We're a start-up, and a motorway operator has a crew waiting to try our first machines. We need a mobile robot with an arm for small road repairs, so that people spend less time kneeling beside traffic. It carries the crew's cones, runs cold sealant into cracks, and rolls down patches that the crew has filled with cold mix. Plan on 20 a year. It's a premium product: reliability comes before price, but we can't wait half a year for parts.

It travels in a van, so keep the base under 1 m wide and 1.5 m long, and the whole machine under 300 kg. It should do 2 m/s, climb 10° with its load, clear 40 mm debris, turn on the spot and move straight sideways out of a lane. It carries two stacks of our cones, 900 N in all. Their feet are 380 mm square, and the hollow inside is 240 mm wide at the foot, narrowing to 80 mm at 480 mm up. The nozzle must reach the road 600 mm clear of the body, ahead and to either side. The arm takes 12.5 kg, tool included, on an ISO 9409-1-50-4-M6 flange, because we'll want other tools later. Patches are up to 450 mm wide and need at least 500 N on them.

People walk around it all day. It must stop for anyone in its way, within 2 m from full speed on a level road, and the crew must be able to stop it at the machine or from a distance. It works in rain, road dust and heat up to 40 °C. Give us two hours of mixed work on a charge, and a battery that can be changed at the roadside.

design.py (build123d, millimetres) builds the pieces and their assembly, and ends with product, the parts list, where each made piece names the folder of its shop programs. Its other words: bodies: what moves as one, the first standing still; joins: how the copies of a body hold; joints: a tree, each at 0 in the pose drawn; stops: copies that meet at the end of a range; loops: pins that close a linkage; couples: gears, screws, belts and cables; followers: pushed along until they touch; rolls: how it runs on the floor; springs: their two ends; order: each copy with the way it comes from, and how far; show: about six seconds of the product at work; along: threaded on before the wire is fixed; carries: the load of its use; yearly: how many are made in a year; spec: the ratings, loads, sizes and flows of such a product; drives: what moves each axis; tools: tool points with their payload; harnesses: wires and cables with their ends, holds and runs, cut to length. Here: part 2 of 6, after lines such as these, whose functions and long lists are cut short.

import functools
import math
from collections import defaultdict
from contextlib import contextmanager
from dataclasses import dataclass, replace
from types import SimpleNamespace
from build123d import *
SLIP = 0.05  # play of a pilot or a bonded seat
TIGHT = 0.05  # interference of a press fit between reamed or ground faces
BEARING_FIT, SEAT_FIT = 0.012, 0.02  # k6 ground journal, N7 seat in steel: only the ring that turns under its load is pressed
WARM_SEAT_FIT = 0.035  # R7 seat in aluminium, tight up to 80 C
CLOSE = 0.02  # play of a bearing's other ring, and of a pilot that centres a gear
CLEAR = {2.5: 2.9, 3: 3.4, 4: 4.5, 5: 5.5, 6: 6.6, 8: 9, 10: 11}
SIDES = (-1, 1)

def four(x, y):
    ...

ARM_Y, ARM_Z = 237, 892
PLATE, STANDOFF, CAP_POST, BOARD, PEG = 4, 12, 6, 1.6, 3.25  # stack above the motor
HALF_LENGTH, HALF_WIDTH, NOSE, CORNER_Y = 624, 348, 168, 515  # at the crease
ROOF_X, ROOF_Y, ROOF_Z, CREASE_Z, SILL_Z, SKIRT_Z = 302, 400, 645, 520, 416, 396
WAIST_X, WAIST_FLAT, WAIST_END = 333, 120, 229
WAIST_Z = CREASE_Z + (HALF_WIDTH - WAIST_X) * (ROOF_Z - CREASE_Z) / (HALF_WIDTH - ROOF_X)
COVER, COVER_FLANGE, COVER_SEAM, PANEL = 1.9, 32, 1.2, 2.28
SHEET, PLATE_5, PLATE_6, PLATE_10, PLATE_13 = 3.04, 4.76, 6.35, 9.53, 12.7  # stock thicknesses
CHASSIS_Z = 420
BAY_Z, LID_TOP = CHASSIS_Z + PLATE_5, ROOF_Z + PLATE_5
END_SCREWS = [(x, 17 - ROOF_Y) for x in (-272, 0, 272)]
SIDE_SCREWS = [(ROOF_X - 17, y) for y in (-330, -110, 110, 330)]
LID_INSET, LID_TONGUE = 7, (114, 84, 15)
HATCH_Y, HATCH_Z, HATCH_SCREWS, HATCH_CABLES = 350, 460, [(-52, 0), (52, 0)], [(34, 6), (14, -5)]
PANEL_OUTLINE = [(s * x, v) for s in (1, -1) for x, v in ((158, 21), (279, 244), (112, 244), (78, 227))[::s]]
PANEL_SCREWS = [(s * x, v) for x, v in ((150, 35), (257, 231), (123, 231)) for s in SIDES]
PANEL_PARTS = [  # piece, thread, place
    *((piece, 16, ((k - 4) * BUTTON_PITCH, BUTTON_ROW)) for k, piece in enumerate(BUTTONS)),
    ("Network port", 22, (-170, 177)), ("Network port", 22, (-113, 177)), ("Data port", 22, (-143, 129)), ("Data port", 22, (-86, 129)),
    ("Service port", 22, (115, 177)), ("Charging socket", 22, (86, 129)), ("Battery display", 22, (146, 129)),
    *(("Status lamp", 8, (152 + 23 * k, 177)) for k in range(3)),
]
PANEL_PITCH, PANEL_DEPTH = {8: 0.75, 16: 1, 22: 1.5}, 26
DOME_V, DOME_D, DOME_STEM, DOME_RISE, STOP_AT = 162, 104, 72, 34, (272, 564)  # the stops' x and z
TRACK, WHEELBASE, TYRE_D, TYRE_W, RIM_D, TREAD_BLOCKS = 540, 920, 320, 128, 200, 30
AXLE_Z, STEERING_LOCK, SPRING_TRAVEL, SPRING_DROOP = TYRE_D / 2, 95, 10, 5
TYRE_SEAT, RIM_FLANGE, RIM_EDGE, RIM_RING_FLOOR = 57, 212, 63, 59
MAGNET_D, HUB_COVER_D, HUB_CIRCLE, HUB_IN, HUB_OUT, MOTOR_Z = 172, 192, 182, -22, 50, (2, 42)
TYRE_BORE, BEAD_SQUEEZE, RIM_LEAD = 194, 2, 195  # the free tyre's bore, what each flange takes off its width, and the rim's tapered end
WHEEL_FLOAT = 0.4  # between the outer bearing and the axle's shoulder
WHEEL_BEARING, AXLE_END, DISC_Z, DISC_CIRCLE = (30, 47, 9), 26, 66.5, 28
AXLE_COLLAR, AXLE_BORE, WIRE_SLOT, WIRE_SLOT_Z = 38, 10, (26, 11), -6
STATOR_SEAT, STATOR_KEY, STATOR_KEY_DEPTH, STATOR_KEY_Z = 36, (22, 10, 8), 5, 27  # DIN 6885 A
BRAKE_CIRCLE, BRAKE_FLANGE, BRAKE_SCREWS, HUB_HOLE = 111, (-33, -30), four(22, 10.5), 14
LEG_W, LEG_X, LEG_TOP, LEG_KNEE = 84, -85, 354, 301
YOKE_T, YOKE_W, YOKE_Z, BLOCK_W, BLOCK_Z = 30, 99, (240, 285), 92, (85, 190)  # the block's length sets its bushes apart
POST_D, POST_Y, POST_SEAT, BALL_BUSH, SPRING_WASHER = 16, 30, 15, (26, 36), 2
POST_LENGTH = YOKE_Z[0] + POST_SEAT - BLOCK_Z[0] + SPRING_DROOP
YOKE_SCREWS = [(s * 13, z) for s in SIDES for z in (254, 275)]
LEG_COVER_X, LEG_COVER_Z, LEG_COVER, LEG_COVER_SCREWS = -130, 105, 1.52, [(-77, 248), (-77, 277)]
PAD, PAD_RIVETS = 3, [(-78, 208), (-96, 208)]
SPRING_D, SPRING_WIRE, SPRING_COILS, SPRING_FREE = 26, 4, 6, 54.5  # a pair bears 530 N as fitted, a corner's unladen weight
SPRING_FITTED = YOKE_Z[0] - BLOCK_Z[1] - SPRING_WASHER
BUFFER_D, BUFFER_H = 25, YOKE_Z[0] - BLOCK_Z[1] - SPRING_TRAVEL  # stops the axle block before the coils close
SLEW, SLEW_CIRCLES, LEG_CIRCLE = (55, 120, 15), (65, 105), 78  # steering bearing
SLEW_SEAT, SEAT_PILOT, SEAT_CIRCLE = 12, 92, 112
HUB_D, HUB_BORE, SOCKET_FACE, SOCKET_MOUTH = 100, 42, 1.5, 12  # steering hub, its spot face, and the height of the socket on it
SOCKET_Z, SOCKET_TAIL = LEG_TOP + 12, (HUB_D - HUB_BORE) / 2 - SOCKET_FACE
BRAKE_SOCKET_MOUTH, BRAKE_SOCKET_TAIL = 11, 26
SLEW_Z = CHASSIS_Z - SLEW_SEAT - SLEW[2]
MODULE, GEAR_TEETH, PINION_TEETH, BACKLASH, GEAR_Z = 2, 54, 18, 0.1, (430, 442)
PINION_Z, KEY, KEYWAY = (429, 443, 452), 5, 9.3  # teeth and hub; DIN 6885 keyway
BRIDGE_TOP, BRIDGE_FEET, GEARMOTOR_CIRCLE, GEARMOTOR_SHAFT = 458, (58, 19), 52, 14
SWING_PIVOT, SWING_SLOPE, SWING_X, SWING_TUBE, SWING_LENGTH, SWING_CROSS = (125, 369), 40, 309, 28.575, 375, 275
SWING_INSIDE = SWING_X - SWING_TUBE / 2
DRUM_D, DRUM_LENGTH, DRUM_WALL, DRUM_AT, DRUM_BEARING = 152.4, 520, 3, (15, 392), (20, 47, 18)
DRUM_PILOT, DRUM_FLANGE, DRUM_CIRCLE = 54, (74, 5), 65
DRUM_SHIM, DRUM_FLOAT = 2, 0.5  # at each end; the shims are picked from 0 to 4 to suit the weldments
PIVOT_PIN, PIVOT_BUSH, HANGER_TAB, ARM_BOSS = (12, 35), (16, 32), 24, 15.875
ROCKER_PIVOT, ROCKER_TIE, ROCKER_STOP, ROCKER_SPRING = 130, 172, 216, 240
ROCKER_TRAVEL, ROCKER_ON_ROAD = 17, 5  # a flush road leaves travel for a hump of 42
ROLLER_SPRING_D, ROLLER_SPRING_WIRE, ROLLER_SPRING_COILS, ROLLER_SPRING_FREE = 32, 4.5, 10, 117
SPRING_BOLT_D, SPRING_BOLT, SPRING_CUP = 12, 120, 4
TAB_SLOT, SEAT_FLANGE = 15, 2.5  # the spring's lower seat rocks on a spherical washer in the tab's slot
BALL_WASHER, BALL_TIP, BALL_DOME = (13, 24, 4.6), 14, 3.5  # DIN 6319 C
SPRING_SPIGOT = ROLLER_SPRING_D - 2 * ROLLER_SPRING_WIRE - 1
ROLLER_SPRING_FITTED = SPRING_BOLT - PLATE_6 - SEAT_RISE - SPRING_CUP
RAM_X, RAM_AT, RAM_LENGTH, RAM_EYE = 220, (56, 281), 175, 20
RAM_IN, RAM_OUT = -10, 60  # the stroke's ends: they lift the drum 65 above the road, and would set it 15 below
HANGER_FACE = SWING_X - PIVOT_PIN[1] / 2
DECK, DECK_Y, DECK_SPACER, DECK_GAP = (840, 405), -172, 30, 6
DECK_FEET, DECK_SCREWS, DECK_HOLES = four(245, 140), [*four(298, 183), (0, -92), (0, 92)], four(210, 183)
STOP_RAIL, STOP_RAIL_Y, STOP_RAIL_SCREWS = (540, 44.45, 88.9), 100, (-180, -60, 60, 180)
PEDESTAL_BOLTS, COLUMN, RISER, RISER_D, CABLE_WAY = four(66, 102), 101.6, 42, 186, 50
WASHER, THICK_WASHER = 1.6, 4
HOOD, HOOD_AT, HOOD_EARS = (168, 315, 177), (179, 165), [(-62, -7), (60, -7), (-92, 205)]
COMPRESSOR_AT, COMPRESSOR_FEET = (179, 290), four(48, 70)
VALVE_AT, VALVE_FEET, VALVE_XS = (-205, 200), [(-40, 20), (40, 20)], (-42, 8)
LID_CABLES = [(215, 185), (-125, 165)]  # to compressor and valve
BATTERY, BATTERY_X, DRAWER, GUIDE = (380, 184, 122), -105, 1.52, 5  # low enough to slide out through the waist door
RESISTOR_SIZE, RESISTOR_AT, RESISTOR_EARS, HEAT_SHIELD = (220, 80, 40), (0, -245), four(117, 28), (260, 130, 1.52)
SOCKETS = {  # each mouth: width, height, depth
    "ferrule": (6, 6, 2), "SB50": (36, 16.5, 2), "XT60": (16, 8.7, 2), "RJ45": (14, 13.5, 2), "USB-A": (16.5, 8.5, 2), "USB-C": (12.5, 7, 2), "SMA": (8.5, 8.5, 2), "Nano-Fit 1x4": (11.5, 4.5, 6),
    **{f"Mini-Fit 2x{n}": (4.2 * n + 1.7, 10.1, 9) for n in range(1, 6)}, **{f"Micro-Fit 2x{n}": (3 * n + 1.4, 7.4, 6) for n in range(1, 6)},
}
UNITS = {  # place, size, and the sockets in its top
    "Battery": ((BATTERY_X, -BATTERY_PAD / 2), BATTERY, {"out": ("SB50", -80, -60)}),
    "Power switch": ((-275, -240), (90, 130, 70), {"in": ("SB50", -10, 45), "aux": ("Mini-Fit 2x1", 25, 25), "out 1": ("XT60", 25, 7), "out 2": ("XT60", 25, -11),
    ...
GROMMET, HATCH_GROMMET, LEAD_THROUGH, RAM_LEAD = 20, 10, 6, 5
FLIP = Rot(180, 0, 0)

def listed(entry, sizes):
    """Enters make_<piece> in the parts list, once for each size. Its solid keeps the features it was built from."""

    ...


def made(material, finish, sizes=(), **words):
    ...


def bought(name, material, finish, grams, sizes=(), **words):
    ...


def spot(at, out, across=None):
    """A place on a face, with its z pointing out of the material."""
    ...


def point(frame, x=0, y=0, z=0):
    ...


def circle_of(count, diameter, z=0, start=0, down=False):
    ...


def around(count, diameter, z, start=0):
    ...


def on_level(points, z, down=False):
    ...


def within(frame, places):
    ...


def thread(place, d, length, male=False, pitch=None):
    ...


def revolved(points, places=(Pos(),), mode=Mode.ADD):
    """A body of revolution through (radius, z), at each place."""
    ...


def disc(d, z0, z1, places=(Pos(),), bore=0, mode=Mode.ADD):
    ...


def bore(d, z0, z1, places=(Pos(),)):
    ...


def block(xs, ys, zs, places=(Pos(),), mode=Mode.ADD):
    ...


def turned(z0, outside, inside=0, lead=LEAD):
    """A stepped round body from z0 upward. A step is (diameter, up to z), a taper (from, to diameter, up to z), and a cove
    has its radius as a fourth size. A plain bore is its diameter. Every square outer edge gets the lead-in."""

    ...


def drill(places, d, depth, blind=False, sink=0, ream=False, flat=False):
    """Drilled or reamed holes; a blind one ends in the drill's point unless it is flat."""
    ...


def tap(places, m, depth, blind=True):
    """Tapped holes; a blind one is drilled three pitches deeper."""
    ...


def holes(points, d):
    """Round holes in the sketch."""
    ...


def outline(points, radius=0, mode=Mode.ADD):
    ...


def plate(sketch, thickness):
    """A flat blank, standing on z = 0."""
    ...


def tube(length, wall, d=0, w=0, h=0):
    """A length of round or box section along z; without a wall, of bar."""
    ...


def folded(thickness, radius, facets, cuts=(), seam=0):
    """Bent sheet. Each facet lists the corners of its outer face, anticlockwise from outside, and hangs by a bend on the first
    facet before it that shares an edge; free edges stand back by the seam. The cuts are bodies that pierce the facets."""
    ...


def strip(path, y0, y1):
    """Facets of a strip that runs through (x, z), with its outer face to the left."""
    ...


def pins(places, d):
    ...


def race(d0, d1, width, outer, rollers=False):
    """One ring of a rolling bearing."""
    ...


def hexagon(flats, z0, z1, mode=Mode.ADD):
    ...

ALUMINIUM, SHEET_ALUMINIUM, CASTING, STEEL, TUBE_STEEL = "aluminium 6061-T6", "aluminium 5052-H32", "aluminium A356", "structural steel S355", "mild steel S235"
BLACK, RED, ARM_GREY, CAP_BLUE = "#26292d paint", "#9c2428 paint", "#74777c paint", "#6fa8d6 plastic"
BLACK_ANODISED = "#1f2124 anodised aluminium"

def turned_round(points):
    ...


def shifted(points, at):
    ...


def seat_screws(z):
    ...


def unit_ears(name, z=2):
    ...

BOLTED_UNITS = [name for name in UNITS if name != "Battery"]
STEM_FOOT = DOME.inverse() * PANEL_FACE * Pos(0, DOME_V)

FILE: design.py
@bought("self-adhesive sponge cord 3.4, 670 long", "EPDM foam", "black rubber", 4)
def make_door_seal():
    """Squeezed into the door's seam with the side cover. Below, the door's skirt laps over the chassis plate."""
    r, x = 1.7, COVER / 2
    half = [(HALF_WIDTH - x, WAIST_END, BAY_Z), (HALF_WIDTH - x, WAIST_END, CREASE_Z), (WAIST_X - x, WAIST_FLAT, WAIST_Z)]
    seam = [Vector(p) for p in half] + [Vector(p[0], -p[1], p[2]) for p in half[::-1]]
    with BuildPart() as cord:
        for a, b in zip(seam, seam[1:]):
            add(Solid.make_cylinder(r, (b - a).length - 2 * r, Plane(a + (b - a).normalized() * r, z_dir=b - a)))
        block((-2, 2), (-2, 2), (-2, 2), [Pos(corner) for corner in seam[1:-1]])
    return cord.part


@made(SHEET_ALUMINIUM, BLACK)
def make_lid():
    with BuildPart() as lid:
        with BuildSketch() as shape:
            x, y, (root, tip, reach) = ROOF_X - LID_INSET, LID_INSET - ROOF_Y, LID_TONGUE
            outline(turned_round([(-x, y), (-root, y), (-tip, y - reach), (tip, y - reach), (root, y), (x, y)]), 8)
            holes(turned_round(END_SCREWS + SIDE_SCREWS), 6)
            holes(shifted(PEDESTAL_BOLTS, (0, ARM_Y)) + shifted(DECK_FEET, (0, DECK_Y)), CLEAR[8])
            holes([(x, STOP_RAIL_Y) for x in STOP_RAIL_SCREWS], CLEAR[4])
            holes([(0, ARM_Y)], CABLE_WAY)
            holes(LID_CABLES, GROMMET)
        plate(shape, PLATE_5)
        tap(on_level(shifted(HOOD_EARS, HOOD_AT) + shifted(COMPRESSOR_FEET, COMPRESSOR_AT) + shifted(VALVE_FEET, VALVE_AT), PLATE_5), 4, PLATE_5, blind=False)
    return lid.part


def hatch(cables):
    with BuildPart() as cover:
        with BuildSketch() as shape:
            RectangleRounded(124, 50, 4)
            holes(HATCH_SCREWS, CLEAR[5])
            if cables:
                holes(cables, HATCH_GROMMET)
        plate(shape, PLATE_5)
    return cover.part


@made(SHEET_ALUMINIUM, BLACK)
def make_blank_hatch():
    return hatch([])


@made(SHEET_ALUMINIUM, BLACK)
def make_cable_hatch():
    return hatch(HATCH_CABLES)


@listed({"bought": "CLINCH M5"}, ())
def make_clinch_nut():
    with BuildPart() as nut:
        turned(-0.9, [(6.4, 0), (8.7, 2)], 5, lead=0)
    return nut.part


@bought("LED strip 24 V 2 W, sealed, self-adhesive, 160 x 7", "silicone", "#3a3ae0 plastic", 4)
def make_light_strip():
    with BuildPart() as light:
        with BuildSketch():
            SlotOverall(160, 7)
        extrude(amount=2)
    return light.part


@made(SHEET_ALUMINIUM, "#c4cad4 paint")
def make_panel():
    with BuildPart() as panel:
        with BuildSketch() as shape:
            outline(PANEL_OUTLINE, 2)
            holes([*PANEL_SCREWS, (-24, DOME_V), (24, DOME_V)], CLEAR[5])
            holes([(0, DOME_V)], 24)
            for _, d, at in PANEL_PARTS:
                holes([at], d + 0.3)
        plate(shape, PANEL)
    return panel.part


def plug_room(kind, place):
    w, h, depth = SOCKETS[kind]
    block((-w / 2, w / 2), (-h / 2, h / 2), (-depth, 0), [place], Mode.SUBTRACT)


def barrel(d, plug=None):
    """The threaded body of a panel part, behind the panel's face."""
    disc(d, -PANEL_DEPTH, 0)
    thread(Pos(), d, PANEL_DEPTH, male=True, pitch=PANEL_PITCH[d])
    if plug:
        plug_room(plug, Pos(0, 0, -PANEL_DEPTH) * FLIP)


def square_button(lens):
    with BuildPart() as button:
        barrel(16)
        with BuildSketch():
            RectangleRounded(20, 20, 1.5)
        extrude(amount=8)
        if lens:
            block((-8, 8), (-8, 8), (6, 8), mode=Mode.SUBTRACT)
    return button.part


def lens():
    with BuildPart() as cap:
        block((-8.01, 8.01), (-8.01, 8.01), (6, 11))
        chamfer(cap.edges().group_by(Axis.Z)[-1], 0.8)
    return cap.part


PUSH_BUTTON = "square panel push button 16 mm, 24 V 3 A"


@bought(PUSH_BUTTON, "PA6", "black plastic", 9)
def make_button_body():
    return square_button(lens=True)


@bought(PUSH_BUTTON, "PC", "#1f9a6c plastic", 1)
def make_green_button():
    return lens()


@bought(PUSH_BUTTON, "PC", "#1f55d0 plastic", 1)
def make_blue_button():
    return lens()


@bought(PUSH_BUTTON, "PC", "#e8862a plastic", 1)
def make_orange_button():
    return lens()


@bought("square panel selector switch 16 mm, 2 positions, 24 V 3 A", "PA6", "black plastic", 11)
def make_mode_selector():
    with BuildPart() as selector:
        add(square_button(lens=False))
        disc(15, 8, 11)
        block((-2, 2), (-7, 7), (11, 19))
    return selector.part


@bought("square panel key switch 16 mm with two keys, 24 V 3 A", "zinc", "nickel", 26)
def make_key_switch():
    with BuildPart() as switch:
        add(square_button(lens=False))
        disc(14, 8, 12)
        with BuildSketch(Plane.YZ):
            outline([(-3, 11), (3, 11), (3, 18), (-3, 18)])
            with Locations((0, 25), (-17, 22)):
                Circle(10)
            outline([(-24, 23), (-52, 10), (-50, 5), (-22, 16)], 1)
            holes([(0, 29)], 4)
        extrude(amount=1, both=True)
    return switch.part


@bought("panel blanking plug 16 mm", "PA6", "dark grey plastic", 5)
def make_blanking_plug():
    with BuildPart() as plug:
        turned(0, [(22, 2.5)])
        barrel(16)
    return plug.part


def port(kind):
    with BuildPart() as coupler:
        turned(0, [(36, 4), (32, 10)], [(0, 6), (25, 10)], lead=1)
        block((16, 24), (-4, 4), (0, 5))
        barrel(22, kind)
        plug_room(kind, Pos(0, 0, 6))
    return coupler.part


@bought("panel coupler RJ45, 22 mm", "PA6", "black plastic", 16)
def make_network_port():
    return port("RJ45")


@bought("panel coupler USB-A, 22 mm", "PA6", "black plastic", 16)
def make_data_port():
    return port("USB-A")


@bought("panel coupler USB-A, 22 mm, with tethered cap", "PA6", "black plastic", 20)
def make_service_port():
    with BuildPart() as coupler:
        add(port("USB-A"))
        block((-4, 4), (14, 28), (3.2, 5))
        revolved([(0, 3.2), (18, 3.2), (18, 10), (15, 10), (15, 5.5), (0, 5.5)], [Pos(0, 43)])
    return coupler.part


@bought("USB radio receiver of the hand controller", "ABS and steel", "nickel", 6)
def make_radio_dongle():
    w, h, _ = SOCKETS["USB-A"]
    with BuildPart() as dongle:
        block((-w / 2 - 0.01, w / 2 + 0.01), (-h / 2 - 0.01, h / 2 + 0.01), (4, 32))
        chamfer(dongle.edges().group_by(Axis.Z)[-1], 1)
    return dongle.part


@bought("charging socket 58 V 10 A, 2 poles, 22 mm, with cap", "PA6", "black plastic", 28)
def make_charging_socket():
    with BuildPart() as inlet:
        turned(0, [(38, 4), (42, 10)], lead=1.2)
        block((-4, 4), (-26, -18), (6, 9))
        barrel(22)
    return inlet.part


@bought("battery display 24 V, 44 x 34, 22 mm fixing", "PC", "black plastic", 22)
def make_battery_display():
    with BuildPart() as display:
        with BuildSketch():
            RectangleRounded(44, 34, 2)
        extrude(amount=5)
        block((-14, 14), (-11, 11), (3.5, 5), mode=Mode.SUBTRACT)
        barrel(22)
    return display.part


@bought("metal signal lamp 8 mm, 24 V", "brass", "nickel", 7)
def make_status_lamp():
    with BuildPart() as lamp:
        turned(0, [(12, 2), (9, 7)], [(0, 4), (6, 7)])
        barrel(8)
    return lamp.part


STOP_BUTTON = "emergency stop button 22 mm, 30 mm head, twist release, 2 NC, with yellow disc"


@bought(STOP_BUTTON, "PA6", "#e6cf1e plastic", 30)
def make_stop_button_body():
    with BuildPart() as body:
        turned(0, [(50, 1.5), (24, 7)])
        barrel(22)
    return body.part


@bought(STOP_BUTTON, "PA6", "#d2222d plastic", 8)
def make_stop_button_head():
    with BuildPart() as head:
        turned(7, [(18, 11), (30, 23)], lead=0)
        fillet(head.edges().group_by(Axis.Z)[-1], 6)
    return head.part


def panel_nut(d):
    with BuildPart() as nut:
        hexagon(d + 4, 0, 3)
        bore(d, 0, 3)
        thread(Pos(0, 0, 3), d, 3, pitch=PANEL_PITCH[d])
    return nut.part


@bought("panel nut M8 x 0.75", "brass", "nickel", 1.8)
def make_panel_nut_8():
    return panel_nut(8)


@bought("panel nut M16 x 1", "brass", "nickel", 3.5)
def make_panel_nut_16():
    return panel_nut(16)


@bought("panel nut M22 x 1.5", "brass", "nickel", 5)
def make_panel_nut_22():
    return panel_nut(22)


@made("PA12", "black plastic")
def make_dome_stem():
    with BuildPart() as stem:
        turned(-30, [(DOME_STEM, DOME_RISE)], 32)
        split(bisect_by=Plane(STEM_FOOT), keep=Keep.TOP)
        bore(6, -13, 0, within(STEM_FOOT, circle_of(2, 48, down=True)))
    return stem.part


@listed({"bought": "INSERT M5x10"}, ())
def make_threaded_insert():
    with BuildPart() as insert:
        disc(6, -10, 0, bore=5)
    return insert.part


@bought("dome aerial, one element for Wi-Fi and LTE and one for 868 MHz, 104 mm, adhesive base, with its two SMA leads", "ASA", "black plastic", 210)
def make_dome_aerial():
    r = DOME_D / 2
    with BuildPart() as dome:
        with BuildSketch(Plane.XZ):
            with BuildLine():
                Polyline((0, 24 + r), (0, 0), (DOME_STEM / 2, 0), (r, 12), (r, 23), (r - 0.8, 23.5), (r, 24))
                RadiusArc((r, 24), (0, 24 + r), -r)
            make_face()
        revolve(axis=Axis.Z)
        disc(DOME_D, 24 + 0.6 * r, 24.6 + 0.6 * r, bore=1.6 * r - 2, mode=Mode.SUBTRACT)  # the mould's seam
    return dome.part


# ================================================================ steering and legs


def gear_teeth(teeth, z0, z1):
    """Cuts involute gaps; a tooth is left on +x."""
    pitch, angle = MODULE * teeth / 2, math.radians(20)
    base, root, tip = pitch * math.cos(angle), pitch - 1.25 * MODULE, pitch + MODULE + 0.2
    involute = lambda a: math.tan(a) - a
    half_gap = lambda r: math.pi / 2 / teeth + BACKLASH / 2 / pitch - involute(angle) + involute(math.acos(min(base / r, 1)))
    at = lambda r, s: (r * math.cos(half_gap(r)), s * r * math.sin(half_gap(r)))
    start = max(base, root + 0.3)
    with BuildSketch(mode=Mode.PRIVATE) as gap:
        with BuildLine():
            for s in SIDES:
                Spline(*(at(start + (tip - start) * (k / 5) ** 1.5, s) for k in range(6)))
            Polyline(at(start, -1), at(root, -1), at(root, 1), at(start, 1))
            Polyline(at(tip, -1), (tip + 1, 0), at(tip, 1))
        make_face()
    cutter = Solid.extrude(gap.sketch.face(), (0, 0, z1 - z0))
    add([cutter.moved(place) for place in circle_of(teeth, 0, z0, 180 / teeth)], mode=Mode.SUBTRACT)


HUB_SOCKET, BRAKE_SOCKET = around(1, HUB_D - 2 * SOCKET_FACE, SOCKET_Z, 180)[0], around(1, HUB_D, SOCKET_Z, 206)[0]  # the wheel unit plugs in here
STEERING_BEARING = "sealed crossed roller bearing 55 x 120 x 15, six through holes in each ring"


@bought(STEERING_BEARING, "bearing steel", "steel", 631)
def make_steering_bearing_outer():
    with BuildPart() as ring:
        race(*SLEW, outer=True, rollers=True)
        bore(CLEAR[5], 0, SLEW[2], circle_of(6, SLEW_CIRCLES[1]))
        bore(9.5, 0, 5.4, circle_of(6, SLEW_CIRCLES[1]))
    return ring.part


@bought(STEERING_BEARING, "bearing steel", "steel", 369)
def make_steering_bearing_inner():
    with BuildPart() as ring:
        race(*SLEW, outer=False, rollers=True)
        bore(CLEAR[5], 0, SLEW[2], circle_of(6, SLEW_CIRCLES[0]))
    return ring.part


@made(ALUMINIUM, BLACK_ANODISED)
def make_steering_seat():
    """A true, stiff seat for the bearing. It is bedded on epoxy, which takes up the welded plate's warp."""
    face = CHASSIS_Z - SLEW_SEAT
    with BuildPart() as seat:
        turned(face - 3, [(SLEW[1] + 8, CHASSIS_Z), (SEAT_PILOT - 0.3, CHASSIS_Z + 3)], [(SLEW[1] + SLIP, face), (92, face + 4), (84, CHASSIS_Z + 3)])
        tap(circle_of(6, SLEW_CIRCLES[1], face, down=True), 5, SLEW_SEAT, blind=False)
        tap(seat_screws(CHASSIS_Z), 6, SLEW_SEAT, blind=False)
    return seat.part


@made(ALUMINIUM, RED)
def make_steering_hub():
    with BuildPart() as hub:
        turned(LEG_TOP, [(HUB_D, LEG_TOP + 26), (80, SLEW_Z), (SLEW[0] - SLIP, SLEW_Z + 3)], HUB_BORE)
        tap(circle_of(6, SLEW_CIRCLES[0], SLEW_Z), 5, 13)
        tap(circle_of(4, LEG_CIRCLE, LEG_TOP, 45, down=True), 8, 15)
        drill([HUB_SOCKET * Pos(0, 0, SOCKET_FACE)], 22, SOCKET_FACE, flat=True)
        tap([HUB_SOCKET], 16, SOCKET_TAIL + 2, blind=False)
        tap([BRAKE_SOCKET], 8, SOCKET_TAIL + 2, blind=False)
    return hub.part


@bought("M17 hybrid socket, 3 power contacts of 14 A and 5 signal, screen on the shell, IP67, stud M16 x 1.5 with O-ring, potted leads", "brass", "nickel", 38)
def make_wheel_socket():
    with BuildPart() as inlet:
        turned(-SOCKET_TAIL, [(14, -10), (16, 0), (17, SOCKET_MOUTH)], [(0, 5), (14, SOCKET_MOUTH)])
        disc(11, 5, SOCKET_MOUTH)  # the contacts' insert
        hexagon(18, 0, 5)
        thread(Pos(), 16, 10, male=True)
    return inlet.part


@bought("M8 socket, 3 contacts of 4 A, IP67, stud M8 with thread sealant, potted leads", "brass", "nickel", 9)
def make_brake_socket():
    with BuildPart() as inlet:
        turned(-BRAKE_SOCKET_TAIL, [(6, -10), (8, 0), (9, BRAKE_SOCKET_MOUTH)], [(0, 4), (7.5, BRAKE_SOCKET_MOUTH)], lead=0.2)
        disc(5, 4, BRAKE_SOCKET_MOUTH)
        hexagon(10, 0, 4)
        thread(Pos(), 8, 10, male=True)
    return inlet.part


@bought("insulating sleeve 5 x 4 x 30", "PA6", "black plastic", 0.2)
def make_brake_wire_bush():
    with BuildPart() as sleeve:
        disc(4.9, -YOKE_T, 0, bore=4)
    return sleeve.part


@made("steel C45", "blackened steel")
def make_steering_gear():
    face = SLEW_Z + SLEW[2]
    with BuildPart() as gear:
        turned(face - 3, [(SLEW[0] - SLIP, face), (76, GEAR_Z[0]), (MODULE * (GEAR_TEETH + 2), GEAR_Z[1])], [(48, face + 3), (54, GEAR_Z[1])])
        drill(circle_of(6, SLEW_CIRCLES[0], GEAR_Z[1], 30), CLEAR[5], GEAR_Z[1] - face)
        gear_teeth(GEAR_TEETH, *GEAR_Z)
    return gear.part


PINION_SCREW = spot((14, 0, sum(PINION_Z[1:]) / 2), (1, 0, 0))


@made("steel C45", "blackened steel")
def make_steering_pinion():
    with BuildPart() as pinion:
        turned(PINION_Z[0], [(MODULE * (PINION_TEETH + 2), PINION_Z[1]), (28, PINION_Z[2])], GEARMOTOR_SHAFT)
        block((0, KEYWAY), (-KEY / 2, KEY / 2), PINION_Z[::2], mode=Mode.SUBTRACT)
        tap([PINION_SCREW], 4, 5, blind=False)
        gear_teeth(PINION_TEETH, *PINION_Z[:2])
    return pinion.part


GEARMOTOR = "servo motor 48 V 200 W with mechanical multi-turn absolute encoder and planetary gearbox 60, 25 to 1, 15 N m, 24 at most"
GEARMOTOR_SOCKET = spot((-40, 0, 113), (-1, 0, 0), (0, 1, 0))


@bought(GEARMOTOR, "aluminium and steel", "black paint", 1800)
def make_steering_motor():
    with BuildPart() as motor:
        turned(-2.5, [(40 - SLIP, 0), (60, 48)])
        with BuildSketch(Plane.XY.offset(48)):
            RectangleRounded(60, 60, 7)
        extrude(amount=84)
        turned(132, [(54, 148)], lead=2)
        block((-40, -28), (-13, 13), (104, 122))
        plug_room("Mini-Fit 2x4", GEARMOTOR_SOCKET)
        bore(17.1, -2.5, 20.2)
        tap(circle_of(4, GEARMOTOR_CIRCLE, 0, 45, down=True), 5, 11)
    return motor.part


@bought(GEARMOTOR, "steel", "steel", 75)
def make_steering_motor_shaft():
    collar, end = PINION_Z[2] - BRIDGE_TOP, PINION_Z[0] - BRIDGE_TOP
    with BuildPart() as shaft:
        turned(end, [(GEARMOTOR_SHAFT - 0.02, collar), (17, 20)])
        block((0, GEARMOTOR_SHAFT / 2 + 2), (-2.48, 2.48), (end + 2, collar - 1))  # its key
    return shaft.part


@made(STEEL, "zinc steel")
def make_motor_bridge():
    foot, end = BAY_Z + SHEET - BRIDGE_TOP, BRIDGE_FEET[0] + 9
    with BuildPart() as bridge:
        folded(SHEET, SHEET, strip([(-end, foot), (-45, foot), (-45, 0), (45, 0), (45, foot), (end, foot)], -29, 29),
               [*pins([Pos()], 40.1), *pins(circle_of(4, GEARMOTOR_CIRCLE, 0, 45), CLEAR[5]), *pins(on_level(four(*BRIDGE_FEET), foot), CLEAR[5])])
    return bridge.part


def yoke_screws(x):
    return [spot((x, y, z), (-1, 0, 0)) for y, z in YOKE_SCREWS]


def leg_cover_screws(y, points=LEG_COVER_SCREWS):
    return [spot((x, s * y, z), (0, s, 0)) for s in SIDES for x, z in points]


def guide_posts(z, down=False):
    return on_level([(LEG_X, s * POST_Y) for s in SIDES], z, down)


LEG_BACK = LEG_X - YOKE_T / 2 - PLATE_13
AXLE_SCREW = Pos(LEG_X, 0, BLOCK_Z[0]) * FLIP
WHEEL = Pos(0, 0, AXLE_Z) * Rot(0, 90, 0)
BRAKE_LEAD, LEG_TIE = 17.5, 31  # above the axle; beside the yoke's screws


@made(STEEL, RED)
def make_leg():
    with BuildPart() as leg:
        folded(PLATE_13, 20, strip([(LEG_BACK, YOKE_Z[0]), (LEG_BACK, LEG_KNEE), (LEG_BACK + LEG_TOP - LEG_KNEE, LEG_TOP), (46, LEG_TOP)], -LEG_W / 2, LEG_W / 2))
        drill(circle_of(4, LEG_CIRCLE, LEG_TOP, 45) + yoke_screws(LEG_BACK), CLEAR[8], PLATE_13)
    return leg.part


@made(ALUMINIUM, BLACK_ANODISED)
def make_yoke():
    with BuildPart() as yoke:
        block((LEG_X - YOKE_T / 2, LEG_X + YOKE_T / 2), (-YOKE_W / 2, YOKE_W / 2), YOKE_Z)
        drill(guide_posts(YOKE_Z[0], down=True), POST_D, POST_SEAT, ream=True, flat=True)
        tap(guide_posts(YOKE_Z[0] + POST_SEAT, down=True), 12, 19)
        tap(yoke_screws(LEG_X - YOKE_T / 2), 8, 20)
        tap([Pos(LEG_X, 0, YOKE_Z[0]) * FLIP], 6, 12)
        tap(leg_cover_screws(YOKE_W / 2), 4, 6)
    return yoke.part


@made(ALUMINIUM, BLACK_ANODISED)
def make_axle_block():
    face = lambda z: [spot((LEG_X + YOKE_T / 2, 0, z), (1, 0, 0))]
    with BuildPart() as slider:
        block((LEG_X - YOKE_T / 2, LEG_X + YOKE_T / 2), (-BLOCK_W / 2, BLOCK_W / 2), BLOCK_Z)
        drill(face(AXLE_Z), AXLE_END, YOKE_T, ream=True)
        drill(face(AXLE_Z + BRAKE_LEAD), 5, YOKE_T)
        drill(within(WHEEL, on_level(BRAKE_SCREWS, LEG_X + YOKE_T / 2)), 5.2, YOKE_T)
        drill(guide_posts(BLOCK_Z[0], down=True), BALL_BUSH[0], BLOCK_Z[1] - BLOCK_Z[0], ream=True)
        drill([AXLE_SCREW], 8.1, AXLE_Z - AXLE_END / 2 - BLOCK_Z[0] + 2)
    return slider.part


@bought("self-aligning linear ball bush 16 x 26 x 36, high capacity, 2400 N static, wipers at both ends", "stainless steel and PA66", "black plastic", 45)
def make_guide_bush():
    d, length = BALL_BUSH
    with BuildPart() as bush:  # the tyre stands 85 beside the posts, so that plain bushes would cock and bind
        turned(-length, [(d - CLOSE, 0)], POST_D)
    return bush.part


@bought("stainless support washer 17 x 30 x 2", "stainless steel 304", "steel", 7.5)
def make_spring_washer():
    with BuildPart() as washer:
        disc(YOKE_T, 0, SPRING_WASHER, bore=POST_D + 1)
    return washer.part


def shoulder_screw(d, length, m, stud, head):
    with BuildPart() as pin:
        turned(-length - stud, [(m, -length), (d - 0.03, 0), (head, 0.7 * d)])
        hexagon(d / 2, 0.3 * d, 0.7 * d, Mode.SUBTRACT)
        thread(Pos(0, 0, -length), m, stud, male=True)
    return pin.part


@bought(f"hardened stainless guide bolt, ground shoulder {POST_D} x {POST_LENGTH}, blackened head 30, thread M12", "stainless steel 440C", "blackened steel", 344)
def make_guide_post():
    return shoulder_screw(POST_D, POST_LENGTH, 12, 16, 30)


@made("spring steel", "zinc steel")
def make_wheel_spring():
    with BuildPart() as spring:
        disc(SPRING_D, 0, SPRING_FITTED, bore=SPRING_D - 2 * SPRING_WIRE)
    return spring.part


@bought(f"polyurethane buffer {BUFFER_D} x {BUFFER_H}, 95 Shore A, stud M6 x 10", "polyurethane rubber", "black rubber", 32)
def make_bump_stop():
    with BuildPart() as buffer:
        turned(-10, [(6, 0), (BUFFER_D, BUFFER_H)])
        thread(Pos(), 6, 10, male=True)
    return buffer.part


@made(SHEET_ALUMINIUM, BLACK)
def make_leg_cover():
    y, front, low, high = YOKE_W / 2 + LEG_COVER, LEG_X + YOKE_T / 2 - 1.5, LEG_COVER_Z, YOKE_Z[1] + 6
    path = [(front, y), (LEG_COVER_X, y), (LEG_COVER_X, -y), (front, -y)]
    with BuildPart() as cover:
        folded(LEG_COVER, 2, [[(*a, low), (*b, low), (*b, high), (*a, high)] for a, b in zip(path, path[1:])],
               pins(leg_cover_screws(y), CLEAR[4]) + pins(leg_cover_screws(y, PAD_RIVETS), 4.1))
    return cover.part


@made("acetal (POM)", "black plastic")
def make_rubbing_pad():
    """Steadies the long cover against the sliding axle block."""
    with BuildPart() as pad:
        with BuildSketch() as shape:
            outline([(-102, AXLE_Z), (-72, AXLE_Z), (-72, 215), (-102, 215)], 3)
            holes(PAD_RIVETS, 4.1)
        plate(shape, PAD)
    return pad.part


@listed({"bought": f"RIVET 4x{LEG_COVER + PAD:g}"}, ())
def make_pad_rivet():
    grip, head = LEG_COVER + PAD, [(0, 2.4), (1.5, 2.1), (2.8, 1.1), (3.5, 0), (2, 0)]
    with BuildPart() as rivet:
        revolved(head + [(r, -grip - z) for r, z in head[::-1]])
    return rivet.part


# ================================================================ wheels; z is outward along the axle


@made("alloy steel 42CrMo4", "zinc steel")
def make_axle():
    journal = WHEEL_BEARING[0] - CLOSE
    with BuildPart() as axle:
        turned(LEG_X - YOKE_T / 2, [(AXLE_END - 0.02, LEG_X + YOKE_T / 2), (journal, HUB_IN), (AXLE_COLLAR, 14),
                                    (STATOR_SEAT - SLIP, HUB_OUT - WHEEL_BEARING[2] - WHEEL_FLOAT), (journal, HUB_OUT)], AXLE_BORE)
        with BuildSketch(Plane.YZ.offset(-20)):  # the motor's wires go down this slot into the bore
            with Locations((0, WIRE_SLOT_Z)):
                SlotOverall(*WIRE_SLOT, rotation=90)
        extrude(amount=20, mode=Mode.SUBTRACT)
        with BuildSketch(Plane(STATOR_KEY_SEAT)):
            SlotOverall(*STATOR_KEY[:2])
        extrude(amount=STATOR_KEY[2], mode=Mode.SUBTRACT)
        tap(around(1, AXLE_END, LEG_X), 8, 10.5, blind=False)
    return axle.part


STATOR_KEY_SEAT = spot((STATOR_KEY_DEPTH - STATOR_SEAT / 2, 0, STATOR_KEY_Z), (-1, 0, 0), (0, 0, 1))


@bought("parallel key DIN 6885 A 10 x 8 x 22", "steel C45", "steel", 12)
def make_stator_key():
    length, width, height = STATOR_KEY
    with BuildPart() as key:
        with BuildSketch():
            SlotOverall(length - 0.2, width - 0.02)
        extrude(amount=height)
    return key.part

HUB_MOTOR = "frameless hub motor 172 x 40, outer rotor, 48 V 500 W, 32 N m, Hall sensors"


@bought(HUB_MOTOR, "electrical steel and copper", "copper", 3000)
def make_hub_stator():
    z0, z1 = MOTOR_Z
    with BuildPart() as stator:
        revolved([(18, 14.6), (18.6, 14), (46, 14), (46, z0), (54, z0), (56, z0 - 6), (72, z0 - 6), (74, z0), (77.3, z0),
                  (77.3, z1), (74, z1), (72, z1 + 6), (56, z1 + 6), (54, z1), (46, z1), (46, 36), (18, 36)])
        block((-20, 20), (-STATOR_KEY[1] / 2, STATOR_KEY[1] / 2), (0, STATOR_KEY[2] + 0.3), [STATOR_KEY_SEAT], Mode.SUBTRACT)
    return stator.part


@bought(HUB_MOTOR, "steel and magnets", "nickel", 1250)
def make_hub_magnet_ring():
    with BuildPart() as ring:
        turned(MOTOR_Z[0], [(MAGNET_D - 0.1, MOTOR_Z[1])], 156)
    return ring.part


def rim_ring_screws(z):
    return circle_of(6, HUB_CIRCLE, z, 30)


@made(ALUMINIUM, BLACK_ANODISED)
def make_rim():
    end = TYRE_SEAT - 0.5
    with BuildPart() as rim:  # the tyre's seat has a straight knurl between the hub covers
        turned(-RIM_EDGE, [(RIM_FLANGE, -TYRE_SEAT), (RIM_D, HUB_OUT), (RIM_D, RIM_LEAD, end)], [(HUB_COVER_D, HUB_IN), (MAGNET_D, HUB_OUT), (HUB_COVER_D, end)], lead=0.8)
        tap(circle_of(6, HUB_CIRCLE, HUB_OUT) + rim_ring_screws(HUB_OUT) + circle_of(6, HUB_CIRCLE, HUB_IN, down=True), 4, 10)
    return rim.part


@made(ALUMINIUM, BLACK_ANODISED)
def make_rim_ring():
    """Squeezes the tyre's beads. With it off, the tyre is drawn off outward while motor and wires stay on the leg."""
    with BuildPart() as ring:
        turned(HUB_OUT + 4, [(HUB_COVER_D - 0.1, TYRE_SEAT), (RIM_FLANGE, RIM_EDGE)], [(170, RIM_RING_FLOOR), (HUB_COVER_D, RIM_EDGE)])
        drill(rim_ring_screws(RIM_RING_FLOOR), CLEAR[4], 5)
        drill(circle_of(6, HUB_CIRCLE, RIM_RING_FLOOR), 7.5, 5)  # over the heads of the hub cover's screws
    return ring.part


@made(ALUMINIUM, BLACK_ANODISED)
def make_inner_hub_cover():
    _, seat, width = WHEEL_BEARING
    with BuildPart() as cover:
        turned(-40, [(60 - SLIP, BRAKE_FLANGE[1]), (126, HUB_IN - 4), (HUB_COVER_D - SLIP, HUB_IN)], [(seat, -33), (42, HUB_IN - width), (seat - WARM_SEAT_FIT, HUB_IN)])
        drill(circle_of(6, HUB_CIRCLE, HUB_IN), CLEAR[4], 4)
        tap(circle_of(6, BRAKE_CIRCLE, BRAKE_FLANGE[1], down=True), 5, HUB_IN - BRAKE_FLANGE[1], blind=False)
    return cover.part


@made(ALUMINIUM, BLACK_ANODISED)
def make_outer_hub_cover():
    _, seat, width = WHEEL_BEARING
    with BuildPart() as cover:
        turned(HUB_OUT - width, [(60, HUB_OUT), (HUB_COVER_D - SLIP, HUB_OUT + 4), (60, DISC_Z)], [(seat - WARM_SEAT_FIT, HUB_OUT), (42, HUB_OUT + 2), (HUB_HOLE, DISC_Z)])
        drill(circle_of(6, HUB_CIRCLE, HUB_OUT + 4) + rim_ring_screws(HUB_OUT + 4), CLEAR[4], 4)
        tap(circle_of(6, DISC_CIRCLE, DISC_Z), 4, 9)
    return cover.part


@bought("sealed ball bearing 6906-2RS C4, 30 x 47 x 9", "bearing steel", "steel", 28)
def make_wheel_bearing_outer():
    with BuildPart() as ring:
        race(*WHEEL_BEARING, outer=True)
    return ring.part


@bought("sealed ball bearing 6906-2RS C4, 30 x 47 x 9", "bearing steel", "steel", 20)
def make_wheel_bearing_inner():
    with BuildPart() as ring:
        race(*WHEEL_BEARING, outer=False)
    return ring.part


@bought("rotary shaft seal 30 x 47 x 7, type A, nbr", "rubber NBR", "black rubber", 9)
def make_axle_seal():
    with BuildPart() as seal:
        revolved([(23.55, 0), (23.55, 6.4), (23, 7), (22, 7), (22, 1.6), (17.5, 1.6), (17.5, 6), (16, 6), (15, 4.6), (16, 2), (16, 0)])
    return seal.part


@bought("sealing plug for a 14 hole", "rubber NBR", "black rubber", 2)
def make_hub_plug():
    with BuildPart() as plug:
        turned(-10, [(HUB_HOLE + 1.6, 0)], lead=1.5)
    return plug.part


WHEEL_BRAKE = "spring-applied two-disc friction brake 36 N m, rated for stops from speed, 24 V 22 W, sealed, bore 30, 140 x 40, flanged spline hub"


@bought(WHEEL_BRAKE, "steel and copper", RED, 2400)
def make_wheel_brake():
    with BuildPart() as magnet:
        turned(LEG_X + YOKE_T / 2, [(80, -68.5), (140, -39)], [(WHEEL_BEARING[0] + SLIP, -50), (71, -39)], lead=1)
        tap(on_level(BRAKE_SCREWS, LEG_X + YOKE_T / 2, down=True), 5, 12)
    return magnet.part


@bought(WHEEL_BRAKE, "steel", "blackened steel", 400)
def make_wheel_brake_disc():
    with BuildPart() as rotor:
        turned(-49.5, [(70, BRAKE_FLANGE[0]), (123, BRAKE_FLANGE[1])], [(50, -40.5), (60, BRAKE_FLANGE[1])])
        bore(CLEAR[5], *BRAKE_FLANGE, circle_of(6, BRAKE_CIRCLE))
    return rotor.part


# Stretched by 3% and squeezed between the flanges, it holds 80 N m when wet even without the rim's knurl; the motor gives 70 at most.
@bought(f"foam-filled press-on tyre 320 x 128, block tread, bore {TYRE_BORE}, for a knurled 200 rim", "rubber NR", "#232323 rubber", 3000)
def make_tyre():
    r, w = TYRE_D / 2, TYRE_W / 2
    crown, bead, seat, half = lambda z: r - z * z / 330, RIM_FLANGE / 2 + 1, TYRE_BORE / 2, TYRE_SEAT + BEAD_SQUEEZE
    with BuildPart() as tyre:
        with BuildSketch(Plane.XZ):
            with BuildLine():
                for s in SIDES:
                    ThreePointArc((bead, s * half), (r - 36, s * w), (crown(54) - 6, s * 54))
                ThreePointArc((crown(54) - 6, -54), (r - 6, 0), (crown(54) - 6, 54))
                Polyline((bead, -half), (seat + BEAD_SQUEEZE, -half), (seat, -TYRE_SEAT), (seat, TYRE_SEAT), (seat + BEAD_SQUEEZE, half), (bead, half))
            make_face()
        revolve(axis=Axis.Z)
        lugs = []
        for row, (a, b) in enumerate(((-58, -40), (-33, -15), (-9, 9), (15, 33), (40, 58))):
            section = Face(Wire.make_polygon([(crown(a) - 13, 0, a), (crown(a), 0, a), (crown((a + b) / 2), 0, (a + b) / 2), (crown(b), 0, b), (crown(b) - 13, 0, b)]))
            lug = Solid.revolve(section, 240 / TREAD_BLOCKS, Axis.Z)
            lugs += [lug.moved(place) for place in circle_of(TREAD_BLOCKS, 0, 0, (row % 2 * 180 - 120) / TREAD_BLOCKS)]
        add(lugs)
    return tyre.part


@made(SHEET_ALUMINIUM, "#4b4e54 paint")
def make_wheel_disc():
    with BuildPart() as trim:
        with BuildSketch() as shape:
            Circle(99)
            with PolarLocations(0, 8):
                outline([(44, -2), (86, -6), (86, 6), (44, 2)], 1.2, Mode.SUBTRACT)
            holes(circle_of(6, DISC_CIRCLE), CLEAR[4])
        plate(shape, PANEL)
    return trim.part


# ================================================================ roller

SWING = spot((0, *SWING_PIVOT), (0, -math.cos(math.radians(SWING_SLOPE)), -math.sin(math.radians(SWING_SLOPE))), (1, 0, 0))
RAMS = {side: Pos(point(SWING, s * RAM_X, *RAM_AT)) for side, s in zip(("left", "right"), SIDES)}  # the left one


def edgewise(frame, x, y=0, z=0):
    """A place across a frame: its x is the frame's y, and its y the frame's z."""
    return frame * spot((x, y, z), (1, 0, 0), (0, 1, 0))


@made(STEEL, BLACK)
def make_swing_hanger():
    drop = CHASSIS_Z - SWING_PIVOT[1]
    with BuildPart() as hanger:
        with BuildSketch() as shape:
            outline([(-16, 0), (16, 0), (32, drop), (-32, drop)])
            Circle(16)
            with Locations((0, drop)):
                Rectangle(HANGER_TAB, 9)  # stands in a slot of the chassis plate
        plate(shape, PLATE_10)
        tap([Pos(0, 0, PLATE_10)], 10, PLATE_10, blind=False)
    return hanger.part


def arm_bosses(frame, s=1):
    """Where the rocker's stop screw and its spring's bolt enter a swing arm."""
    return within(frame, [spot((s * SWING_TUBE / 2, 0, ROCKER_STOP), (s, 0, 0)), spot((0, SWING_TUBE / 2, ROCKER_SPRING), (0, 1, 0))])


@made(TUBE_STEEL, BLACK)
def make_swing_arm():
    with BuildPart() as arm:
        tube(SWING_LENGTH + 20, 2, w=SWING_TUBE, h=SWING_TUBE)
        drill([spot((SWING_TUBE / 2, 0, 20 + z), (1, 0, 0)) for z in (0, ROCKER_PIVOT)], PIVOT_BUSH[0], SWING_TUBE, ream=True)
        drill(arm_bosses(Pos(0, 0, 20)), 16, SWING_TUBE)
    return arm.part


@made(TUBE_STEEL, BLACK)
def make_arm_boss():
    with BuildPart() as boss:
        tube(SWING_TUBE, 0, d=ARM_BOSS)
        tap([FLIP], 10, SWING_TUBE, blind=False)
    return boss.part


@bought("ribbed tube plug 28.6 x 28.6", "LDPE", "black plastic", 4)
def make_swing_arm_plug():
    return tube_plug(SWING_TUBE, SWING_TUBE, 2, 10)


@made(TUBE_STEEL, BLACK)
def make_swing_cross_tube():
    with BuildPart() as member:
        tube(2 * SWING_INSIDE, 2, w=SWING_TUBE, h=SWING_TUBE)
    return member.part


CHEEK_INSIDE = HANGER_FACE - PLATE_10


@made(STEEL, BLACK)
def make_drum_cheek():
    """One side of the sprung rocker that carries the drum. It arches over the swing frame's cross tube."""
    over, (y, z) = SWING_TUBE / 2 + 5, DRUM_AT
    with BuildPart() as cheek:
        with BuildSketch() as shape:
            outline([(-17, ROCKER_PIVOT - 16), (14, ROCKER_PIVOT - 16), (20, 190), (46, 250), (46, 300), (y + 23, z + 23), (y - 23, z + 23), (y - 23, z - 23),
                     (over, SWING_CROSS + 24), (over, SWING_CROSS - 14), (-40, ROCKER_STOP + 6), (-40, ROCKER_STOP - 16), (-17, 184)], 5)
            with BuildLine(mode=Mode.PRIVATE) as travel:
                CenterArc((0, ROCKER_PIVOT), ROCKER_STOP - ROCKER_PIVOT, 89, ROCKER_TRAVEL + 0.33)
            SlotArc(travel.line.edge(), 12, mode=Mode.SUBTRACT)
        plate(shape, PLATE_10)
        drill([Pos(*DRUM_AT, PLATE_10)], 10.5, PLATE_10)
        tap([Pos(0, ROCKER_PIVOT, PLATE_10)], 10, PLATE_10, blind=False)
    return cheek.part


@made(TUBE_STEEL, BLACK)
def make_rocker_tube():
    with BuildPart() as member:
        tube(2 * CHEEK_INSIDE, 2, w=SWING_TUBE, h=SWING_TUBE)
    return member.part


@made(STEEL, BLACK)
def make_spring_tab():
    """Carries the spring's seat, and lies on the swing arm while the drum hangs free."""
    half = SWING_X - HANGER_FACE
    with BuildPart() as tab:
        with BuildSketch() as shape:
            outline([(-half, -35), (half, -35), (half, 18), (-half, 18)], 1)
            with Locations((0, -9)):
                SlotCenterToCenter(22, TAB_SLOT, rotation=90, mode=Mode.SUBTRACT)
        plate(shape, PLATE_6)
    return tab.part


@made("spring steel", "zinc steel")
def make_roller_spring():
    with BuildPart() as spring:
        disc(ROLLER_SPRING_D, 0, ROLLER_SPRING_FITTED, bore=ROLLER_SPRING_D - 2 * ROLLER_SPRING_WIRE)
    return spring.part


@made(ALUMINIUM, BLACK_ANODISED)
def make_spring_cup():
    with BuildPart() as cup:
        turned(-SPRING_CUP - 5, [(SPRING_SPIGOT, -SPRING_CUP), (ROLLER_SPRING_D, 0)], SPRING_BOLT_D + 0.2)
    return cup.part


@made("stainless steel 303", "steel")
def make_spring_seat():
    """Slides on the bolt, and keeps the spring straight while the tab tilts under it."""
    with BuildPart() as seat:
        turned(-SEAT_FLANGE, [(BALL_WASHER[1], ROLLER_SPRING_D, -1), (ROLLER_SPRING_D, 0), (SPRING_SPIGOT, 20)], SPRING_BOLT_D + 0.2, lead=0.3)
    return seat.part


@bought("spherical washer DIN 6319 C 13 x 24 x 4.6, case-hardened, zinc plated", "steel", "zinc steel", 7)
def make_spherical_washer():
    inner, outer, height = BALL_WASHER
    with BuildPart() as washer:
        turned(-height, [(BALL_TIP, outer, BALL_DOME - height), (outer, 0)], inner, lead=0)
    return washer.part


@bought(f"shoulder screw {SPRING_BOLT_D} x {SPRING_BOLT}, M10, ISO 7379, zinc plated", "alloy steel", "zinc steel", 130)
def make_spring_bolt():
    return shoulder_screw(SPRING_BOLT_D, SPRING_BOLT, 10, 16, 18)


@made(STEEL, BLACK)
def make_ram_lug():
    with BuildPart() as lug:
        with BuildSketch() as shape:
            outline([(SWING_TUBE / 2, SWING_CROSS - 12), (RAM_AT[0], RAM_AT[1] - 12), (RAM_AT[0], RAM_AT[1] + 12), (SWING_TUBE / 2, SWING_CROSS + 12)])
            with Locations(RAM_AT):
                Circle(13)
            holes([RAM_AT], 8.3)
        plate(shape, PLATE_5)
    return lug.part


@made(STEEL, BLACK)
def make_ram_hanger():
    drop = CHASSIS_Z - RAMS["right"].position.Z - RAM_LENGTH
    with BuildPart() as hanger:
        with BuildSketch() as shape:
            outline([(-12, 0), (12, 0), (20, drop), (-20, drop)])
            Circle(12)
            holes([(0, 0)], 8.3)
        plate(shape, PLATE_5)
    return hanger.part


@bought("sintered bronze bush 12 x 16 x 32", "sintered bronze", "bronze", 19)
def make_swing_bush():
    d, length = PIVOT_BUSH
    with BuildPart() as bush:  # it floats 1.5 each way on its pin, for the spread of the weldments
        turned(-length / 2, [(d + TIGHT, length / 2)], PIVOT_PIN[0] + 0.06)
    return bush.part


@bought("hardened pivot bolt, shoulder 12 x 35, thread M10, zinc plated", "alloy steel", "zinc steel", 54)
def make_swing_pin():
    return shoulder_screw(*PIVOT_PIN, 10, 16, 18)


@made(TUBE_STEEL, BLACK)
def make_drum():
    with BuildPart() as drum:
        tube(DRUM_LENGTH, DRUM_WALL, d=DRUM_D)
    return drum.part


@made(STEEL, BLACK)
def make_drum_end():
    with BuildPart() as end:
        with BuildSketch() as shape:
            Circle(DRUM_D / 2 - DRUM_WALL - 0.1)
            holes([(0, 0)], DRUM_PILOT + 0.3)
            with PolarLocations(0, 6):
                outline([(38, -10), (60, -20), (60, 20), (38, 10)], 4, Mode.SUBTRACT)
        plate(shape, PLATE_5)
        tap(drum_screws(PLATE_5), 4, PLATE_5, blind=False)
    return end.part


def drum_screws(z):
    return circle_of(6, DRUM_CIRCLE, z, 30)


@made(TUBE_STEEL, "zinc steel")
def make_drum_hub():
    """Screwed to the welded drum, so that no heat reaches its seat."""
    (_, seat, width), (flange, thickness) = DRUM_BEARING, DRUM_FLANGE
    with BuildPart() as hub:
        turned(-5, [(DRUM_PILOT, 0), (flange, thickness), (56, width)], [(41, 0), (seat - SEAT_FIT, width)])
        drill(drum_screws(thickness), CLEAR[4], thickness)
    return hub.part


ALIGNING_BEARING = "sealed self-aligning ball bearing 2204-2RS C3, 20 x 47 x 18"


@bought(ALIGNING_BEARING, "bearing steel", "steel", 85)
def make_drum_bearing_outer():
    with BuildPart() as ring:
        race(*DRUM_BEARING, outer=True)
    return ring.part


@bought(ALIGNING_BEARING, "bearing steel", "steel", 55)
def make_drum_bearing_inner():
    with BuildPart() as ring:
        race(*DRUM_BEARING, outer=False)
    return ring.part


@bought(f"stainless shim ring DIN 988 20 x 28 x {DRUM_SHIM}", "stainless steel 304", "steel", 4.7)
def make_drum_shim():
    with BuildPart() as shim:
        disc(28, 0, DRUM_SHIM, bore=DRUM_BEARING[0] + 0.1)
    return shim.part


@bought("mudguard washer 10.5 x 40 x 1.6", "steel", "zinc steel", 15)
def make_drum_washer():
    with BuildPart() as washer:
        disc(40, 0, WASHER, bore=10.5)
    return washer.part


DRUM_HUB_X = DRUM_LENGTH / 2 - 6  # the drum end's outer face


@made("stainless steel 303", "steel")
def make_drum_stub():
    """A sliding fit in its bearing: it is pushed in while the drum goes between the cheeks, and its screw draws it out."""
    (journal, _, width), length = DRUM_BEARING, CHEEK_INSIDE - DRUM_HUB_X
    with BuildPart() as stub:
        turned(-2, [(journal - CLOSE, width + DRUM_FLOAT + DRUM_SHIM), (28, length - 5), (44, length)])
        tap([Pos(0, 0, length)], 10, length + 2, blind=False)
    return stub.part


RAM_UNIT = f"electric linear actuator 24 V 1 A, 750 N, 6 mm/s, stroke {RAM_OUT - RAM_IN}, end switches, motor across, self-locking, holds 2500 N at rest"


@bought(RAM_UNIT, "aluminium and steel", "#b4b7ba paint", 850)
def make_ram_housing():
    with BuildPart() as housing:
        disc(RAM_EYE, -RAM_EYE / 2, RAM_EYE / 2, [Rot(0, 90, 0)])
        block((-RAM_EYE / 2, RAM_EYE / 2), (-9, 9), (0, 20))
        with BuildSketch(Plane.YZ) as gearbox:
            outline([(-44, 17), (22, 17), (22, 90), (-18, 90), (-44, 54)])
            fillet(gearbox.vertices().group_by(Axis.X)[0], 19)
            fillet(gearbox.vertices().group_by(Axis.X)[-1] + gearbox.vertices().group_by(Axis.Y)[-1].sort_by(Axis.X)[:1], 12)
        extrude(amount=18, both=True)
        with BuildSketch(Plane.YZ.offset(11)):  # the gear cover's seam
            Rectangle(100, 200)
            add(offset(gearbox.sketch_local, -0.6, mode=Mode.PRIVATE), mode=Mode.SUBTRACT)
        extrude(amount=0.8, mode=Mode.SUBTRACT)
        for y, z, length in ((0, 68, 68), (-24, 37, 58)):  # motor, and the can of the end switches
            revolved([(0, 0), (18, 0), (18, length - 3), (15, length), (0, length)], [edgewise(Pos(), 0, y, z)])
        disc(5.5, -20, 20, [edgewise(Pos(), 0, y, z) for y, z in ((15, 83), (-24, 68), (-3, 23), (14, 30))])  # the gear cover's screws
        disc(32, 85, RAM_LENGTH + RAM_IN - 20)
        bore(20.1, 50 + RAM_IN, RAM_LENGTH)
        bore(8.1, -RAM_EYE, RAM_EYE, [Rot(0, 90, 0)])
    return housing.part


@bought(RAM_UNIT, "stainless steel", "chrome", 200)
def make_ram_rod():
    with BuildPart() as rod:
        turned(50, [(20, RAM_LENGTH + 10)], lead=1.5)
        bore(8.1, -RAM_EYE, RAM_EYE, [Pos(0, 0, RAM_LENGTH) * Rot(0, 90, 0)])
    return rod.part


@listed({"bought": "ISO7040 M8"}, ())
def make_lock_nut():
    with BuildPart() as nut:
        hexagon(13, 0, 6.8)
        revolved([(0, 6.8), (6.1, 6.8), (5.2, 9.2), (0, 9.2)])
        bore(8, 0, 10)
    return nut.part


# ================================================================ electronics bay


def case(name):
    (length, width, height), sockets = UNITS[name][1:]
    with BuildPart() as unit:
        with BuildSketch():
            RectangleRounded(length, width, 4)
        extrude(amount=height)
        chamfer(unit.edges().group_by(Axis.Z)[-1], 1.5)
        if name in BOLTED_UNITS:
            block((-8, 8), (-8, 8), (-2, 0), unit_ears(name))
            bore(CLEAR[4], -2, 0, unit_ears(name))
        for kind, x, y in sockets.values():
            plug_room(kind, socket_of(name, x, y))
    return unit.part


def socket_of(name, x, y):
    """In the top of a unit; the battery's looks to the rear."""
    _, width, height = UNITS[name][1]
    return spot((x, -width / 2, height - 20), (0, -1, 0), (1, 0, 0)) if name == "Battery" else Pos(x, y, height)


@bought("LiFePO4 battery 48 V 30 Ah, 90 A lasting, with BMS protection, thermistor and two fold-flat carrying handles", "cells in a steel case", "#2b4f8a paint", 14500)
def make_battery():
    with BuildPart() as battery:
        add(case("Battery"))
        chamfer(battery.edges().group_by(Axis.Z)[0], 1.5)
        with BuildSketch(Plane.XY.offset(BATTERY[2])):
            with Locations((0, -52), (0, 52)):
                RectangleRounded(140, 60, 14)
                RectangleRounded(116, 38, 6, mode=Mode.SUBTRACT)
        extrude(amount=4)
    return battery.part


@bought("power switch unit 48 V 80 A: key input, precharge, two contactors in series, brake chopper 57 V 30 A behind them, two 30 A main fuses, 10 A auxiliary and charge fuses",
        "PA6 and copper", "dark grey plastic", 1300)
def make_power_switch():
    return case("Power switch")


@bought("finned brake resistor 2 ohm in an aluminium case, IP65, 300 W lasting in free air, 1.6 kW for 40 s, thermal switch opening at 180 C, 220 x 80 x 40",
        "aluminium and ceramic", "aluminium", 1050)
def make_brake_resistor():
    x, y, height = RESISTOR_SIZE[0] / 2, RESISTOR_SIZE[1] / 2, RESISTOR_SIZE[2]
    with BuildPart() as resistor:
        block((-x, x), (-y, y), (0, height))
        block((-x, x), (-3, 3), (height / 2, height), on_level([(0, 8.5 * k) for k in range(-4, 5)], 0), Mode.SUBTRACT)
        block((-x - 14, x + 14), (-y, y), (0, 2))
        bore(CLEAR[4], 0, 2, on_level(RESISTOR_EARS, 0))
    return resistor.part


@made(SHEET_ALUMINIUM, "aluminium")
def make_heat_shield():
    """Left bright, with air on both sides: under 10 W of the resistor's heat reach the floor."""
    length, width, thickness = HEAT_SHIELD
    with BuildPart() as shield:
        with BuildSketch() as shape:
            RectangleRounded(length, width, 8)
            holes(RESISTOR_EARS, CLEAR[4])
        plate(shape, thickness)
    return shield.part


@bought("stainless male-female hexagon standoff M4 x 12 + 6, 8 across flats", "stainless steel 303", "steel", 5)
def make_resistor_standoff():
    with BuildPart() as post:
        standoff(STANDOFF, 6, 4, 8, 7)
    return post.part


@bought("DC/DC converter 48 V to 24 V, 400 W", "aluminium", "aluminium", 450)
def make_converter():
    return case("Converter")


@bought("configurable two-channel safety relay 24 V with 868 MHz radio stop and its SMA socket; inputs for stops, reset, two scanners, arm zone and a thermal switch; "
        "four safe outputs, four instant 6 A contacts and two delayed by 1 s", "PA6", "yellow plastic", 320)
def make_safety_relay():
    return case("Safety relay")


@bought("fanless computer 24 V 60 W with CAN", "aluminium", "dark grey paint", 1900)
def make_computer():
    return case("Computer")


@bought("LTE and Wi-Fi router 24 V 8 W, six ports", "aluminium", "grey paint", 450)
def make_router():
    return case("Router")


@bought("RTK satellite receiver, USB", "aluminium", "aluminium", 130)
def make_satellite_receiver():
    return case("Satellite receiver")


@bought("inertial measurement unit, USB", "aluminium", "orange paint", 55)
def make_inertial_unit():
    return case("Inertial unit")


@bought("arm controller, 48 V input, two-channel stop input and safe zone output, RS-485 with 120 ohm terminator and bias, electronic 10 A fuse in its output, 451 x 150 x 130",
        "aluminium", "aluminium", 4300)
def make_arm_controller():
    return case("Arm controller")


@bought("two-channel servo drive 48 V, 2 x 15 A, 30 A peak, CAN with switched terminator, safe torque off, brake output with its own supply pin", "aluminium", "black paint", 520)
def make_motor_drive():
    return case("Motor drive")


@bought("self-adhesive cable tie mount 13 x 13", "PA6", "black plastic", 0.5)
def make_tie_mount():
    with BuildPart() as mount:
        block((-6.5, 6.5), (-6.5, 6.5), (0, 1.5))
        block((-4.5, 4.5), (-2.5, 2.5), (1.5, 4.5))
        block((-2, 2), (-2.5, 2.5), (1.5, 3.3), mode=Mode.SUBTRACT)
    return mount.part


@bought("open grommet for a 20 hole in 4.8 plate", "rubber EPDM", "black rubber", 2.5)
def make_grommet():
    return grommet(GROMMET, PLATE_5, 14)


@bought("sealing grommet for a 6 cable and a 10 hole in 4.8 plate", "rubber EPDM", "black rubber", 0.8)
def make_hatch_grommet():
    return grommet(HATCH_GROMMET, PLATE_5, LEAD_THROUGH - 0.5)


@bought("sealing grommet for a 5 cable and a 10 hole in 4.8 plate", "rubber EPDM", "black rubber", 0.9)
def make_floor_grommet():
    return grommet(HATCH_GROMMET, PLATE_5, RAM_LEAD - 0.5)


@bought("blind grommet for a 10 hole in 4.8 plate", "rubber EPDM", "black rubber", 1)
def make_blind_grommet():
    return grommet(HATCH_GROMMET, PLATE_5, 0)


def grommet(hole, wall, inside, lip=1.5):
    with BuildPart() as ring:
        turned(-wall - lip, [(1.1 * hole, -wall), (hole, 0), (1.3 * hole, lip + 0.5)], inside)
    return ring.part
